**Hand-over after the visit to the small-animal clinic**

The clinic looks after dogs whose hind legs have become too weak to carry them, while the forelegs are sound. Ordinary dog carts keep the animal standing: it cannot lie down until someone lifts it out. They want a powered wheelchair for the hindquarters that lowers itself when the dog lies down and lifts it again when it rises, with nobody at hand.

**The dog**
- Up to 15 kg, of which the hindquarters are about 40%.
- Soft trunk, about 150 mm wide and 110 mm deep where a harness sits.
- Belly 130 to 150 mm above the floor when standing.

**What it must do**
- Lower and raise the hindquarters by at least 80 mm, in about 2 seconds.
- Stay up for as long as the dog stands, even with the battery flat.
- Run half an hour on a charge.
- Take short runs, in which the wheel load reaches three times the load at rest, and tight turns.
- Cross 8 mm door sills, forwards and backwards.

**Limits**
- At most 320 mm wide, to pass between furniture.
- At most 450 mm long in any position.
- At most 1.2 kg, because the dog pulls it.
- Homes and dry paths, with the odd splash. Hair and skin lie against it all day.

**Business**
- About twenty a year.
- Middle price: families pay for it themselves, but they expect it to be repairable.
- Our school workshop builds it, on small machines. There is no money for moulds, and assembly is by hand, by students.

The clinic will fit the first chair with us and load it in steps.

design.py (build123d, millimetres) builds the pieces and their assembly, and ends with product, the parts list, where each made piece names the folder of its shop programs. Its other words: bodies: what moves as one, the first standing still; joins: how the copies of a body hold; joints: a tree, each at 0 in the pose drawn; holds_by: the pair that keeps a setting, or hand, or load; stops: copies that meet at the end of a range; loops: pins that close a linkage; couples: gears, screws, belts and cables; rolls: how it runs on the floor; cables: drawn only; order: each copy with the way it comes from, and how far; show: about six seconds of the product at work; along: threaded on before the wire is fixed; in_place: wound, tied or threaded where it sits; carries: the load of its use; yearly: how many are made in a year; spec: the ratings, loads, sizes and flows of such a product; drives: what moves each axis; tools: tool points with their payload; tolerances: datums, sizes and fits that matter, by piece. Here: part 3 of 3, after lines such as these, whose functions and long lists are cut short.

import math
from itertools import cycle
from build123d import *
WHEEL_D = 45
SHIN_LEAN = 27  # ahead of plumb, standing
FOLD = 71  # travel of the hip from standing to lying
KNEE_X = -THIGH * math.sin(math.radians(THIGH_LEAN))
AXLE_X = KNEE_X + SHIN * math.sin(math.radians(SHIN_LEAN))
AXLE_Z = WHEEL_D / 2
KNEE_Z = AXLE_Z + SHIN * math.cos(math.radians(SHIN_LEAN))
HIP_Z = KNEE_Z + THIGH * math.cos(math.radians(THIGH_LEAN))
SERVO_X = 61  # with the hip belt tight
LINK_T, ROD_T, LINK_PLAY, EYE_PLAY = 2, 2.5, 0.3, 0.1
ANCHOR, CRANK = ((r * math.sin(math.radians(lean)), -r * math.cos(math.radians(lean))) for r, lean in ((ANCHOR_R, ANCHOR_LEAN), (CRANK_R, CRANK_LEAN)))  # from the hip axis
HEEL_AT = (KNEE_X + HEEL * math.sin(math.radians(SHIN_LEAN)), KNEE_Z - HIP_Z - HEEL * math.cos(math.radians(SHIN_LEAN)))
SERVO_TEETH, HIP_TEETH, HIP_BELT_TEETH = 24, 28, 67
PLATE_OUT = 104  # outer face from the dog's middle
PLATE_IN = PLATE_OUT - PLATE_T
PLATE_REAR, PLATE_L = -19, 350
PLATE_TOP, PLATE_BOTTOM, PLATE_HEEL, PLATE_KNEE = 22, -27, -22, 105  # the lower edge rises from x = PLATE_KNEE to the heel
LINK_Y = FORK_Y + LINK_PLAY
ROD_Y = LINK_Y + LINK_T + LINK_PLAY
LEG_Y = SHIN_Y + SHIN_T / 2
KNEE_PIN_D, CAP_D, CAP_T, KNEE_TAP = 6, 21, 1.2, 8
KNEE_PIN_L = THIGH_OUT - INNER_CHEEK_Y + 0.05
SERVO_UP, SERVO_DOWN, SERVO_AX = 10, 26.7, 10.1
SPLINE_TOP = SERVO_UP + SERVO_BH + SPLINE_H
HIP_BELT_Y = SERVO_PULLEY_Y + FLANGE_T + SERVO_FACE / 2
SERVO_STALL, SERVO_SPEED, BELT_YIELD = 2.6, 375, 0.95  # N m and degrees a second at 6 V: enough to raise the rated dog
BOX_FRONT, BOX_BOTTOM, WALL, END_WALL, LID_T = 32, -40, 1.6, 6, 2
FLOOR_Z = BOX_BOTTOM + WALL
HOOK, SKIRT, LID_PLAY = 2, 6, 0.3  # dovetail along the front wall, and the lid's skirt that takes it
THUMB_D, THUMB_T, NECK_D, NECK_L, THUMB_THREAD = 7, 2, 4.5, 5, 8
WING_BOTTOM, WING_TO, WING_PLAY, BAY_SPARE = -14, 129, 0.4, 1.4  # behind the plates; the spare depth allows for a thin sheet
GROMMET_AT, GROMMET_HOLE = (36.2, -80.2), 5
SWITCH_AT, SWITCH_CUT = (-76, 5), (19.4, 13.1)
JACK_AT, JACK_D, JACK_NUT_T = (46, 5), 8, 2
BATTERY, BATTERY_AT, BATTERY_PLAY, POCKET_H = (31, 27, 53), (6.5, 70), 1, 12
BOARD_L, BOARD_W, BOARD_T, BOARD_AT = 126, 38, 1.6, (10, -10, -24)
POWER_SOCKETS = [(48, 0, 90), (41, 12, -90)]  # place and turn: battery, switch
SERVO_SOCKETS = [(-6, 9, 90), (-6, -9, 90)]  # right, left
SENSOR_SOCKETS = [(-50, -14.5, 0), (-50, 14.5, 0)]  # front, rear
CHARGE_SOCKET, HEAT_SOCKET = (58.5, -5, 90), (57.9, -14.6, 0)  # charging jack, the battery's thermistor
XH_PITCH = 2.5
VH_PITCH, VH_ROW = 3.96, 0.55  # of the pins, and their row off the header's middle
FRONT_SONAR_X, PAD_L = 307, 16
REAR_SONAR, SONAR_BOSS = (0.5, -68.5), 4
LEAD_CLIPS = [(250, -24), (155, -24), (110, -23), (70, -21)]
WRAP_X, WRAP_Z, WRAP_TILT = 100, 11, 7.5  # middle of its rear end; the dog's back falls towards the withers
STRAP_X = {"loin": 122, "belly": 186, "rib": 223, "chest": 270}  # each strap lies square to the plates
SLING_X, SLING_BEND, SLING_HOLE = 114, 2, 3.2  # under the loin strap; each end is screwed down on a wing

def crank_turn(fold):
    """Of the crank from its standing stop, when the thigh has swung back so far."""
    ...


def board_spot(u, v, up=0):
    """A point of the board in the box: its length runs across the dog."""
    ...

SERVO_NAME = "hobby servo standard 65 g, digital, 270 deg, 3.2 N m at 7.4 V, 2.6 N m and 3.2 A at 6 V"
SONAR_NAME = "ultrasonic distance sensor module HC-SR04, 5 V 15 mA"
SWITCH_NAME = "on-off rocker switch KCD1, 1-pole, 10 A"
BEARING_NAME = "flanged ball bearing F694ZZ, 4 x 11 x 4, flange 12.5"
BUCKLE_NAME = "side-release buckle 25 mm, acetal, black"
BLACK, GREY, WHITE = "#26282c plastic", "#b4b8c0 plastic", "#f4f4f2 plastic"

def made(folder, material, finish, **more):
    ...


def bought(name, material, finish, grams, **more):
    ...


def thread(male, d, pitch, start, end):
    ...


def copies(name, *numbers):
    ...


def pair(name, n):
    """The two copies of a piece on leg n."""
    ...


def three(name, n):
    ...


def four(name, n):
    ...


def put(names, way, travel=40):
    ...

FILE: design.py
LEGS = [(1, "right", -1), (2, "left", 1)]
BOX_INSERTS = copies("Insert", *range(1, 8))
post_inserts = lambda n: copies("Insert", 6 + 2 * n, 7 + 2 * n)
cheek = lambda name: f"{name.capitalize()} cheek-1"


def side_steps(n, name, s):
    """The hip pin bolts the plate to the box; the servo goes through both into the wing."""
    out, inward, one = [0, s, 0], [0, -s, 0], lambda *names: [f"{piece}-{n}" for piece in names]
    return [
        put(one("Side plate"), out),
        {"group": f"{name} hip pin", "steps": [{"put": one("Hip pin")}, put(one("Anchor pin"), out, 20)]},  # pressed to a gauge; its length shows in the box's hole
        put([f"@{name} hip pin"], out, 15),
        *[put([three(piece, n)[k]], way, travel)  # the lowest first, so that the spanner reaches each nut from above
          for k in (2, 0, 1) for piece, way, travel in (("Hip screw", out, 40), ("Hip washer", inward, 10), ("Lock nut", inward, 10))],
        put(one("Tension nut"), [0, 0, -1], 15),
        put(one("Tension screw"), [-1, 0, 0], 75),
        put(one("Servo case", "Servo output"), out),
        put(four("Washer", n), out, 20),
        put(four("Servo screw", n), out, 20),
    ]


def leg_steps(n, name, s):
    """The leg is built on its outer cheek, slid on hip pin and anchor pin, and belted to its servo."""
    out, inward, one = [0, s, 0], [0, -s, 0], lambda *names: [f"{piece}-{n}" for piece in names]
    down_shin = [math.sin(math.radians(SHIN_LEAN)), 0, -math.cos(math.radians(SHIN_LEAN))]
    both_sides = lambda *names: [put([pair(piece, n)[k] for piece in names], way, 15) for k, way in enumerate((inward, out))]
    return [
        {"group": f"{name} wheel", "steps": [
            {"put": one("Wheel")},
            *both_sides("Bearing inner ring", "Bearing outer ring"),
            put(one("Tyre"), out, 10),
            *both_sides("Axle spacer")]},
        {"group": f"{name} shin", "steps": [
            {"put": one("Shin")},
            put(one("Axle insert"), inward, 20),
            {"group": f"{name} heel", "steps": [{"put": one("Heel block")}, put(one("Knee sleeve", "Heel pin"), inward, 25)]},  # the pin is pressed to a gauge; its length shows in the shin's relief
            put([f"@{name} heel"], inward, 20),
            put([f"@{name} wheel"], down_shin),
            put(one("Axle"), out, 20)]},
        {"group": f"{name} crank", "steps": [
            {"put": one("Drive pulley")},
            put(one("Crank bush", "Crank pin"), inward, 20)]},  # both to a gauge
        {"group": f"{name} inner cheek", "steps": [
            {"put": one("Inner cheek")},
            put(pair("Post pin", n), out, 20),  # pressed flush on a flat anvil
            put(one("Flanged bush"), inward, 15),
            put(one("Hip spacer"), out, 10)]},
        {"group": f"{name} leg", "steps": [  # on a spare hip pin, which keeps the three bushes in line while the screws are tightened
            {"put": [cheek(name)]},
            put(post_inserts(n), inward, 30),
            put(one("Tip bush", "Knee pin"), out, 30),
            put([f"@{name} crank"], inward, 30),
            put(one("Hip belt"), inward, 30),
            put(one("Belt divider"), inward, 20),
            put([f"@{name} shin"], inward, 30),
            put(one("Crank rod"), inward, 15),
            put(one("Knee link"), inward, 15),
            put([f"@{name} inner cheek"], inward, 20),
            put(pair("Cheek screw", n) + one("Knee washer"), inward, 15),
            put(one("Knee screw"), inward, 15)]},
        put([f"@{name} leg"], out, 45),
        put(one("Hip clip"), [0, 0, 1], 10),
        {"group": f"{name} pulley", "steps": [{"put": one("Servo pulley")}, put(one("Pulley cap"), out, 15)]},
        put([f"@{name} pulley"], out, 20),  # timed with the crank on its standing stop and the servo driven to its standing angle
        put(one("Pulley screw"), out, 20),
        {"put": one("Belt tie"), "in_place": "tied"},  # then the tension screw sets 50 N in each run, and the servo's screws are tightened
        put([f"{name.capitalize()} guard-1"], [0, 0, 1], 120),
        put(pair("Guard screw", n), out, 40),
    ]


def wire(d, colour, *points):
    """A lead on the frame; heights from the hip axis."""
    return {"d": d, "finish": f"{colour} plastic", "through": [["frame", [x, y, HIP_Z + z], way] for (x, y, z), way in points]}


X, Y, Z = [1, 0, 0], [0, 1, 0], [0, 0, 1]
minus = lambda way: [-v for v in way]
plug_top = lambda socket, height, shift=0: (board_spot(socket[0], socket[1] + shift, BOARD_T + height + 3), minus(Z))
HIP_RATIO = HIP_TEETH / SERVO_TEETH
CRANK_PEAK = round(SERVO_STALL * HIP_RATIO * BELT_YIELD, 2)
CRANK_TURN = crank_turn(FOLD)
BOARD_PLUGS = [*[(kind, n) for kind in ("Power", "Servo", "Sensor") for n in (1, 2)], ("Charge", 1), ("Thermistor", 1)]
STRAPS = [f"{name.capitalize()} strap-1" for name in STRAP_X]
SERVO_LEAD_X, SERVO_LEAD_Y = SERVO_X - SERVO_AX - 1.5, PLATE_OUT - SERVO_DOWN + 4
BELLY_UP = [math.sin(math.radians(WRAP_TILT)), 0, math.cos(math.radians(WRAP_TILT))]
BATTERY_LEAD_Y = BATTERY_AT[1] - BATTERY[1] / 2

product = {
    "name": "Self-adjusting dog wheelchair",
    "yearly": 20,
    "pieces": {
        "Box": made("box", "PETG", WHITE),
        "Lid": made("lid", "PETG", WHITE),
        "Lid screw": made("lid_screw", "stainless steel 303", "stainless steel", threads=thread(True, 3, 0.5, -THUMB_THREAD, -1)),
        "Side plate": made("side_plate", "acrylic", "#d9ac72 plastic"),
        "Hip pin": made("hip_pin", "alloy steel 42CrMo4", "#7a5240 browned steel"),
        "Inner cheek": made("inner_cheek", "aluminium 5052-H32", "black anodised aluminium"),
        "Right cheek": made("right_cheek", "PETG", BLACK),
        "Left cheek": made("left_cheek", "PETG", BLACK),
        "Right guard": made("right_guard", "PETG", BLACK),
        "Left guard": made("left_guard", "PETG", BLACK),
        "Drive pulley": made("drive_pulley", "aluminium 6061-T6", "aluminium"),
        "Servo pulley": made("servo_pulley", "aluminium 6061-T6", "aluminium"),
        "Pulley cap": made("pulley_cap", "aluminium 6061-T6", "aluminium"),
        "Belt divider": made("belt_divider", "acetal (POM)", GREY),
        "Hip spacer": made("hip_spacer", "acetal (POM)", GREY),
        "Knee link": made("knee_link", "structural steel S355", "blackened steel"),
        "Crank rod": made("crank_rod", "structural steel S355", "blackened steel"),
        "Heel block": made("heel_block", "aluminium 6061-T6", "aluminium"),
        "Knee sleeve": made("knee_sleeve", "steel C45", "blackened steel"),
        "Shin": made("shin", "PETG", GREY),
        "Knee pin": made("knee_pin", "phosphor bronze", "phosphor bronze", threads=thread(False, 3, 0.5, -KNEE_PIN_L, KNEE_TAP - KNEE_PIN_L)),
        "Wheel": made("wheel", "PETG", BLACK),
        "Axle spacer": made("axle_spacer", "brass C360", "brass"),
        "Board": made("board", "FR4", "green"),
        "Sensor pad": made("sensor_pad", "foam", "#f1e8cf foam"),
        "Battery pad": made("battery_pad", "foam", "black foam"),
        "Flank pad": made("flank_pad", "foam", "black foam"),
        "Loin pad": made("loin_pad", "foam", "black foam"),
        "Sling": made("sling", "fabric", "#222226 fabric"),
        "Wrap": made("wrap", "fabric", "#566068 fabric"),
        "Saddle shell": made("saddle_shell", "ABS", BLACK),
        "Saddle pad": made("saddle_pad", "foam", "black foam"),
        "Binding": made("binding", "fabric", "#17181b fabric"),
        **{f"{name.capitalize()} strap": made(f"{name}_strap", "fabric", "#222226 fabric") for name in STRAP_X},
        "Servo case": bought(SERVO_NAME, "pa6, glass-filled", "black plastic", 63.8),
        "Servo output": bought(SERVO_NAME, "steel", "steel", 1.2, threads=thread(False, 3, 0.5, SPLINE_TOP, SPLINE_TOP - 5)),
        "Hip belt": bought("timing belt GT3 3MGT, 9 wide, endless, 201 long, 67 teeth, glass cords", "rubber", "black rubber", 4.6),
        "Flanged bush": bought("flanged plain bush 8 x 10 x 5.5, flange 15, plastic", "filled pa6 with solid lubricant", "dark grey plastic", 0.37),
        "Crank bush": bought("wrapped composite bush 8 x 10 x 10", "steel", "steel", 2),
        "Tip bush": bought("wrapped composite bush 5 x 7 x 5", "steel", "steel", 0.7),
        "Anchor pin": bought("hardened dowel pin 6 m6 x 20, steel, ISO 8734", "hardened steel, 60 HRC", "ground steel", 4.44),
        "Heel pin": bought("hardened dowel pin 5 m6 x 12, steel, ISO 8734", "hardened steel, 60 HRC", "ground steel", 1.85),
        "Crank pin": bought("hardened dowel pin 4 m6 x 14, steel, ISO 8734", "hardened steel, 60 HRC", "ground steel", 1.38),
        "Post pin": bought("hardened dowel pin 3 m6 x 16, steel, ISO 8734", "hardened steel, 60 HRC", "ground steel", 0.89),
        "Bearing inner ring": bought(BEARING_NAME, "bearing steel", "steel", 0.5),
        "Bearing outer ring": bought(BEARING_NAME, "bearing steel", "steel", 1.4),
        "Tyre": bought("solid rubber tyre 45 x 7 for a 38 mm rim", "rubber", "#303034 rubber", 4),
        "Axle": {"bought": "ISO10642 M4x16", "finish": "copper"},
        "Axle insert": {"bought": "INSERT M4x3.5"},
        "Insert": {"bought": "INSERT M3x5"},
        "Hip screw": {"bought": "ISO10642 M3x20"},
        "Servo screw": {"bought": "TAPPING 2.5x14", "finish": "blackened steel"},
        "Guard screw": {"bought": "TAPPING 2.5x14", "finish": "blackened steel"},
        "Tension screw": {"bought": "ISO4026 M3x12"},
        "Tension nut": {"bought": "ISO10511 M3"},
        "Pulley screw": {"bought": "ISO7380 M3x6"},
        **{f"{place} screw": {"bought": "ISO7380 M3x6", "finish": "blackened steel"} for place in ("Cheek", "Knee", "Sling")},
        **{f"{place} washer": bought("large washer ISO 7093 M3, 3.2 x 9 x 0.8", "steel", "blackened steel", 0.35) for place in ("Hip", "Knee", "Sling")},
        "Washer": {"bought": "ISO7089 M2.5"},
        "Lock nut": {"bought": "ISO10511 M3"},
        "Hip clip": {"bought": "DIN6799 4", "finish": "blackened steel"},
        "Board screw": {"bought": "TAPPING 2.9x9.5"},
        "Sonar screw": {"bought": "TAPPING 1.8x6"},
        "Sonar board": bought(SONAR_NAME, "FR4", "#1f4f86 plastic", 4.5),
        "Sonar cans": bought(SONAR_NAME, "aluminium", "aluminium", 4),
        "Sonar plug": bought("crimp plug 4-way, 2.54 mm pitch, 3 A", "pa66", "black plastic", 0.5),
        "Power socket": bought("JST VH header 2-way, 10 A", "pa66", WHITE, 0.7),
        "Power plug": bought("JST VH plug 2-way, 10 A", "pa66", WHITE, 0.7),
        "Servo socket": bought("JST VH header 3-way, 10 A", "pa66", WHITE, 1),

        "Servo plug": bought("JST VH plug 3-way, 10 A", "pa66", WHITE, 1),
        "Sensor socket": bought("JST XH header 4-way, 3 A", "pa66", WHITE, 0.4),
        "Sensor plug": bought("JST XH plug 4-way, 3 A", "pa66", WHITE, 0.4),
        "Charge socket": bought("JST XH header 3-way, 3 A", "pa66", WHITE, 0.3),
        "Charge plug": bought("JST XH plug 3-way, 3 A", "pa66", WHITE, 0.3),
        "Thermistor socket": bought("JST XH header 2-way, 3 A", "pa66", WHITE, 0.2),
        "Thermistor plug": bought("JST XH plug 2-way, 3 A", "pa66", WHITE, 0.2),
        "Charging jack": {"bought": "JACK 5.5x2.1"},
        "Jack nut": bought("panel nut M8 x 1, 11 across flats, 2 thick", "steel", "zinc steel", 0.9, threads=thread(False, JACK_D, 1, 0, JACK_NUT_T)),
        "Grommet": bought("rubber grommet for a 5 mm hole, 5 x 2.5, 1.6 mm panel", "rubber", "black rubber", 0.2),
        "Battery": bought("lithium polymer receiver pack 2S 7.4 V 1500 mAh, 10 A, with balancing protection board and thermistor", "lithium polymer", "#2d5fb0 plastic", 82),
        "Switch housing": bought(SWITCH_NAME, "pa66", "black plastic", 3),
        "Switch rocker": bought(SWITCH_NAME, "pa66", "black plastic", 1),
        "Lead clip": bought("self-adhesive cable clip, 3 mm", "pa66", WHITE, 0.2),
        "Buckle socket": bought(BUCKLE_NAME, "pom", BLACK, 3.2),
        "Buckle plug": bought(BUCKLE_NAME, "pom", BLACK, 2.8),
        "Ladder lock": bought("ladder lock strap adjuster 25 mm, acetal, black", "pom", "#33363d plastic", 2.6),
        "Strap tie": bought("cable tie 2.5 x 100, nylon, 80 N", "pa66", WHITE, 0.3, flexible=True),
        "Belt tie": bought("cable tie 2.5 x 100, nylon, 80 N", "pa66", WHITE, 0.3, flexible=True),
        "Dog": bought("plush toy dog, 370 mm high", "fabric", "#2c343b fabric", 450, prop=True),
        "Splint": bought("perforated steel strip 17 x 1, white", "steel", "white paint", 12, prop=True),
        "Bell": bought("toy dog's bell, 11 mm", "steel", "#2f9a1e paint", 1, prop=True),
    },
    "bodies": {
        "frame": ["Box-1"],
        "rocker": ["Switch rocker-1"],
        **{f"{name} {body}": members for n, name, s in LEGS for body, members in {
            "servo": [f"{piece}-{n}" for piece in ("Servo output", "Servo pulley", "Pulley cap", "Pulley screw")],
            "thigh": [cheek(name), *post_inserts(n), *pair("Cheek screw", n), *pair("Post pin", n), *[f"{piece}-{n}" for piece in ("Inner cheek", "Flanged bush", "Tip bush", "Hip spacer", "Knee pin", "Knee washer", "Knee screw")]],
            "crank": [f"{piece}-{n}" for piece in ("Drive pulley", "Crank bush", "Crank pin", "Belt divider")],
            "rod": [f"Crank rod-{n}"],
            "link": [f"Knee link-{n}"],
            "shin": [*[f"{piece}-{n}" for piece in ("Shin", "Heel block", "Knee sleeve", "Heel pin", "Axle", "Axle insert")], *pair("Axle spacer", n), *pair("Bearing inner ring", n)],
            "wheel": [f"Wheel-{n}", f"Tyre-{n}", *pair("Bearing outer ring", n)],
        }.items()},
    },
    "joins": [
        *[[insert, "Box-1", "press"] for insert in BOX_INSERTS],
        *[[insert, cheek(name), "press"] for n, name, s in LEGS for insert in post_inserts(n)],
        *[[f"Tip bush-{n}", cheek(name), "press"] for n, name, s in LEGS],
        *[[pin, f"Inner cheek-{n}", "press"] for n in (1, 2) for pin in pair("Post pin", n)],
        *[[ring, f"Wheel-{n}", "press"] for n in (1, 2) for ring in pair("Bearing outer ring", n)],
        *[[f"{a}-{n}", f"{b}-{n}", how] for n in (1, 2) for a, b, how in (
            ("Flanged bush", "Inner cheek", "press"), ("Crank bush", "Drive pulley", "press"), ("Crank pin", "Drive pulley", "press"),
            ("Heel pin", "Heel block", "press"), ("Knee sleeve", "Heel block", "press"), ("Knee sleeve", "Shin", "press"), ("Heel block", "Shin", "glue"),
            ("Anchor pin", "Hip pin", "press"), ("Axle insert", "Shin", "press"), ("Pulley cap", "Servo pulley", "press"),
            ("Tyre", "Wheel", "press"), ("Hip clip", "Hip pin", "snap"), ("Sonar plug", "Sonar board", "press"))],
        *[[f"{kind} plug-{n}", f"{kind} socket-{n}", "press"] for kind, n in BOARD_PLUGS],
        *[[f"{kind} socket-{n}", "Board-1", "solder"] for kind, n in BOARD_PLUGS],
        *[[pad, f"Side plate-{n}", "glue"] for n in (1, 2) for pad in three("Flank pad", n)],
        *[[pad, "Box-1", "glue"] for pad in copies("Loin pad", 1, 2)],
        ["Grommet-1", "Box-1", "snap"],
        *[[pad, other, "glue"] for pad in copies("Sensor pad", 1, 2) for other in ("Side plate-1", "Sonar board-1")],
        *[[clip, "Side plate-1", "glue"] for clip in copies("Lead clip", 1, 2, 3, 4)],
        ["Battery pad-1", "Lid-1", "glue"],
        ["Switch housing-1", "Box-1", "snap"],
        ["Saddle shell-1", "Wrap-1", "sew"],
        ["Saddle pad-1", "Saddle shell-1", "glue"],
        *[[binding, "Wrap-1", "sew"] for binding in copies("Binding", 1, 2)],
        *[[strap, plate, "tie"] for strap in STRAPS for plate in copies("Side plate", 1, 2)],
        *[[strap, under, "tie"] for strap, under in zip(STRAPS, ("Binding-1", "Wrap-1", "Wrap-1", "Binding-2"))],
        *[[strap, fitting, "sew"] for strap, fitting in zip(STRAPS, ("Buckle socket-1", "Ladder lock-1", "Buckle socket-2", "Ladder lock-2"))],
        *[[f"Belt tie-{n}", f"Hip belt-{n}", "tie"] for n in (1, 2)],
        *[[f"Strap tie-{n}", STRAPS[k], "tie"] for n, k in ((1, 0), (2, 2), (3, 3))],
    ],
    # The crank's 225 degrees swing the thigh back by 71 and fold the knee by 105; they take 263 of the servo's 270.
    "joints": [
        *[joint for n, name, s in LEGS for joint in (
            {"name": f"{name} crank", "type": "hinge", "on": "frame", "moves": f"{name} crank", "at": [0, s * HIP_BELT_Y, HIP_Z], "axis": Y, "range": [0, CRANK_TURN]},
            {"name": f"{name} rod", "type": "hinge", "on": f"{name} crank", "moves": f"{name} rod", "at": [CRANK[0], s * (ROD_Y + ROD_T / 2), HIP_Z + CRANK[1]], "axis": Y},
            {"name": f"{name} hip", "type": "hinge", "on": "frame", "moves": f"{name} thigh", "at": [0, s * LEG_Y, HIP_Z], "axis": Y},
            {"name": f"{name} servo", "type": "hinge", "on": "frame", "moves": f"{name} servo", "at": [SERVO_X, s * HIP_BELT_Y, HIP_Z], "axis": Y},
            {"name": f"{name} knee", "type": "hinge", "on": f"{name} thigh", "moves": f"{name} shin", "at": [KNEE_X, s * LEG_Y, KNEE_Z], "axis": minus(Y)},
            {"name": f"{name} link", "type": "hinge", "on": "frame", "moves": f"{name} link", "at": [ANCHOR[0], s * (LINK_Y + LINK_T / 2), HIP_Z + ANCHOR[1]], "axis": Y},
            {"name": f"{name} wheel", "type": "hinge", "on": f"{name} shin", "moves": f"{name} wheel", "at": [AXLE_X, s * LEG_Y, AXLE_Z], "axis": Y})],
        {"name": "switch", "type": "hinge", "on": "frame", "moves": "rocker", "at": [PLATE_REAR - 1, SWITCH_AT[0], HIP_Z + SWITCH_AT[1]], "axis": minus(Y), "range": [0, 20], "holds_by": ["Switch rocker-1", "Switch housing-1"]},
    ],
    "loops": [{"between": [f"{name} {strut}", f"{name} shin"], "at": [HEEL_AT[0], s * y, HIP_Z + HEEL_AT[1]], "axis": Y}
              for n, name, s in LEGS for strut, y in (("link", LINK_Y + LINK_T / 2), ("rod", ROD_Y + ROD_T / 2))],
    "stops": [stop for n, name, s in LEGS for stop in (
        {"joint": f"{name} crank", "at": 0, "between": [f"Crank rod-{n}", f"Anchor pin-{n}"]},
        {"joint": f"{name} crank", "at": CRANK_TURN, "between": [f"Shin-{n}", cheek(name)]})],
    "couples": [{"follows": f"{name} servo", "drive": f"{name} crank", "ratio": HIP_RATIO, "between": [f"Servo pulley-{n}", f"Drive pulley-{n}"], "belt": f"Hip belt-{n}"} for n, name, s in LEGS],
    # Standing and lying, the stops carry the dog. Rising asks at most 1.35 N m of a crank, 100 N of its belt, and holding 0.75 N m; a third of stall counts as rated.
    "drives": [{"joint": f"{name} crank", "by": [f"Servo case-{n}", f"Servo output-{n}"], "rated": round(CRANK_PEAK / 3, 2), "peak": CRANK_PEAK, "speed": round(SERVO_SPEED / HIP_RATIO), "brake": False} for n, name, s in LEGS],
    # The payload is the whole dog; its forelegs carry 60% of it
    "tools": [{"on": "Wrap-1", "at": [SLING_X, 0, HIP_Z], "payload_kg": 15}],
    # The wheels are free: the dog pulls, and its forelegs hold the front up.
    "rolls": {"along": X, "wheels": [[f"{name} wheel", f"Tyre-{n}"] for n, name, s in LEGS]},
    # Rails and leads:
    #   7.4 V, 7 A peak: battery, red 1.3 mm2 lead to J1.1 and black to J1.2; 8 A fuse F1 in a holder; rocker switch on J2 (the stop: it cuts both servos); charge read on A6
    #   9.5 V, 0.4 A: a plug-in adapter, not part of the chair, through the jack, J7 and diode D1 to charger U3 and its transistor Q1, which fill the pack to 8.4 V through the fuse, with the switch off
    #     U3 reads the pack's thermistor on J8 by the adapter's power, charges only from 0 to 45 C, and stops when the pack is full; the pack's own board balances its cells
    #   6 V, 4 A, one a side: low-dropout converters U1 and U2, switched by D3 and D4; servo sockets J3 and J4; three-wire lead, with the pulse from D2 or A5; the servo holds motor driver and potentiometer
    #     A shunt in each return is read on A3 or A4: if a servo stalls, the controller runs both legs down together, or both up if one stays on its standing stop (the switches that show this are still to come), and cuts them only on that end's stop; it starts no move on a low battery
    #   5 V, 30 mA: the controller's own regulator; sensor sockets J5 and J6; four-wire lead, trigger on A0 or D10, echo on A1 or D9
    "cables": [
        *[wire(1.2, colour, ((SERVO_LEAD_X, s * SERVO_LEAD_Y, 1.2 * k), minus(X)), ((33, s * 87, 3 + 1.2 * k), minus(X)), ((25.6, s * 83.6, 3 + 1.2 * k), [-0.5, -0.87 * s, 0]), ((24.5, s * 72, 4 + 1.2 * k), [0, -s, 0]),
               ((21 + 3 * s, s * 40, 7 + 1.2 * k), [0, -s, 0]), plug_top(socket, 10, VH_PITCH * k))
          for s, socket in zip((-1, 1), SERVO_SOCKETS) for k, colour in ((-1, "orange"), (0, "red"), (1, "brown"))],
        # The front sensor's lead passes its grommet before the contacts are pushed into the plug.
        wire(2.4, "grey", ((FRONT_SONAR_X, -82.5, PLATE_BOTTOM - 0.7), Y), ((298, -75, -26), minus(X)), ((289, -86, -24), minus(Y)), ((279, 2.5 - PLATE_IN, -24), minus(X)), *[((x, 2.5 - PLATE_IN, z), minus(X)) for x, z in LEAD_CLIPS],
             ((47, -86, -24), [-0.85, 0.5, 0]), ((*GROMMET_AT, WING_BOTTOM - 1.5), Z), ((*GROMMET_AT, WING_BOTTOM + WALL + 1.5), Z), ((30, -85.5, -2), [-0.9, -0.4, 0]), ((21.4, -84, -2), [-0.7, 0.7, 0]),
             ((18, -70, -2), [0.3, 0.95, 0]), plug_top(SENSOR_SOCKETS[0], 7)),
        wire(2.4, "grey", ((REAR_SONAR[0] + 19, REAR_SONAR[1], FLOOR_Z + SONAR_BOSS + BOARD_T + 1.3), X), ((26.5, -75.5, -29), [0, -0.9, 0.4]), ((15, -83, -18), [-0.7, 0, 0.7]), ((10, -70, -5), [-0.2, 0.9, 0.4]),
             ((3, -60, -3), minus(X)), plug_top(SENSOR_SOCKETS[1], 7)),
        *[wire(2, colour, ((BOARD_AT[0] - shift, BATTERY_LEAD_Y, 10), minus(Y)), plug_top(POWER_SOCKETS[0], 10, shift)) for colour, shift in (("red", -VH_PITCH / 2), ("black", VH_PITCH / 2))],
        *[wire(0.9, "white", ((18 + k, BATTERY_LEAD_Y, 13), minus(Y)), plug_top((HEAT_SOCKET[0] + k * XH_PITCH / 2, HEAT_SOCKET[1]), 7)) for k in (-1, 1)],
        *[wire(1.5, colour, ((PLATE_REAR + 13, JACK_AT[0], JACK_AT[1] - 1.5 * k), X), ((6, JACK_AT[0] + 2, -1.5 * k), X), plug_top(CHARGE_SOCKET, 7, k * XH_PITCH)) for colour, k in (("red", -1), ("black", 1))],
        *[wire(2, "red", ((PLATE_REAR + 20, SWITCH_AT[0], SWITCH_AT[1] + up), X), ((10, -66, SWITCH_AT[1] + up), Y), ((-3, -15, 4 + up), Y), ((-3, 15, 2 + up), Y), plug_top(POWER_SOCKETS[1], 10, shift)) for up, shift in ((0, -2), (7, 2))],
    ],
    "order": [
        {"put": ["Box-1"]},
        put(BOX_INSERTS, Z, 10),
        put(["Grommet-1"], minus(Z), 10),
        {"group": "rear sensor", "steps": [{"put": ["Sonar board-2", "Sonar cans-2"]}, put(["Sonar plug-2"], X, 10)]},
        put(["@rear sensor"], Z, 75),
        put(copies("Sonar screw", 1, 2), Z, 70),
        *[step for leg in LEGS for step in side_steps(*leg)],
        {"group": "board", "steps": [{"put": ["Board-1"]}, put([f"{kind} socket-{n}" for kind, n in BOARD_PLUGS], Z, 10)]},
        put(["@board"], Z, 50),
        put(copies("Board screw", 1, 2, 3, 4), Z, 60),
        put(["Switch housing-1", "Switch rocker-1"], minus(X), 25),
        put(["Charging jack-1"], minus(X), 20),
        put(["Jack nut-1"], X, 15),
        put(["Battery-1"], Z, 60),
        *[step for leg in LEGS for step in leg_steps(*leg)],
        put(copies("Sensor pad", 1, 2), minus(Z), 10),
        {"group": "front sensor", "steps": [{"put": ["Sonar board-1", "Sonar cans-1"]}, put(["Sonar plug-1"], Y, 10)]},
        put(["@front sensor"], minus(Z), 20),
        put(copies("Lead clip", 1, 2, 3, 4), Y, 10),
        *[put(three("Flank pad", n), [0, -s, 0], 10) for n, name, s in LEGS],
        put(copies("Loin pad", 1, 2), X, 10),
        put([f"{kind} plug-{n}" for kind, n in BOARD_PLUGS], Z, 50),
        {"group": "lid", "steps": [{"put": ["Lid-1"]}, put(["Battery pad-1"], minus(Z), 10)]},
        {"put": ["@lid"], "path": [[HOOK + 0.5, 0, 0], [0, 0, 20]]},
        put(copies("Lid screw", 1, 2, 3), Z, 15),
        {"group": "dog", "steps": [
            {"put": ["Dog-1"]},
            put(["Splint-1"], minus(Y), 10),
            put(["Bell-1"], X, 20),
            {"group": "saddle", "steps": [{"put": ["Saddle shell-1"]}, put(["Saddle pad-1"], BELLY_UP, 50)]},
            put(["@saddle"], minus(BELLY_UP), 60),
            {"put": ["Wrap-1"], "in_place": "wound"},
            {"put": copies("Binding", 1, 2), "in_place": "wound"}]},
        put(["@dog"], [math.cos(math.radians(WRAP_TILT)), 0, -math.sin(math.radians(WRAP_TILT))], 450),
        {"put": ["Sling-1"], "in_place": "threaded"},  # in daily use it stays on, and the dog is lowered into it
        put(copies("Sling washer", 1, 2, 3, 4), Z, 10),
        put(copies("Sling screw", 1, 2, 3, 4), Z, 15),
        *[put([f"Buckle socket-{n}", f"Buckle plug-{n}"], Z) for n in (1, 2)],
        put(copies("Ladder lock", 1, 2), Z),
        {"put": STRAPS, "in_place": "threaded"},
        {"put": copies("Strap tie", 1, 2, 3), "in_place": "tied"},
    ],
    "show": [
        {"move": {"roll": 200}, "seconds": 1.5},
        {"move": {"right crank": CRANK_TURN, "left crank": CRANK_TURN}, "seconds": 1.5},
        {"move": {"right crank": 0, "left crank": 0}, "seconds": 1.5},
        {"move": {"roll": 400}, "seconds": 1.5},
    ],
    # The dowels' holes are reamed through both cheeks, screwed together on knee pin and a spare hip pin, and the post's are then opened to size; the cheeks stay a pair.
    "tolerances": {"together": [["Inner cheek", "Right cheek"], ["Inner cheek", "Left cheek"]]},
    # The hindquarters are 40% of the 15 kg dog; running triples that on each wheel.
    "carries": [{"on": ["Wrap-1"], "newtons": 59}],
    "spec": {
        "grams": 1240,
        "volts": 7.4,
        "run_hours": 0.5,
        "loads": [  # on the right leg; the left is the same, mirrored
            {"on": "Tyre-1", "newtons": 88, "way": Z, "at": [AXLE_X, -LEG_Y, 0]},
            {"on": "Tyre-1", "newtons": 30, "way": Y, "at": [AXLE_X, -LEG_Y, 0]},  # the tyre scrubs in a turn
            {"on": "Tyre-1", "newtons": 35, "way": minus(X), "at": [AXLE_X + WHEEL_D / 2, -LEG_Y, AXLE_Z]},  # it meets an 8 mm sill
            {"joint": "right crank", "newton_metres": CRANK_PEAK}],
    },
}
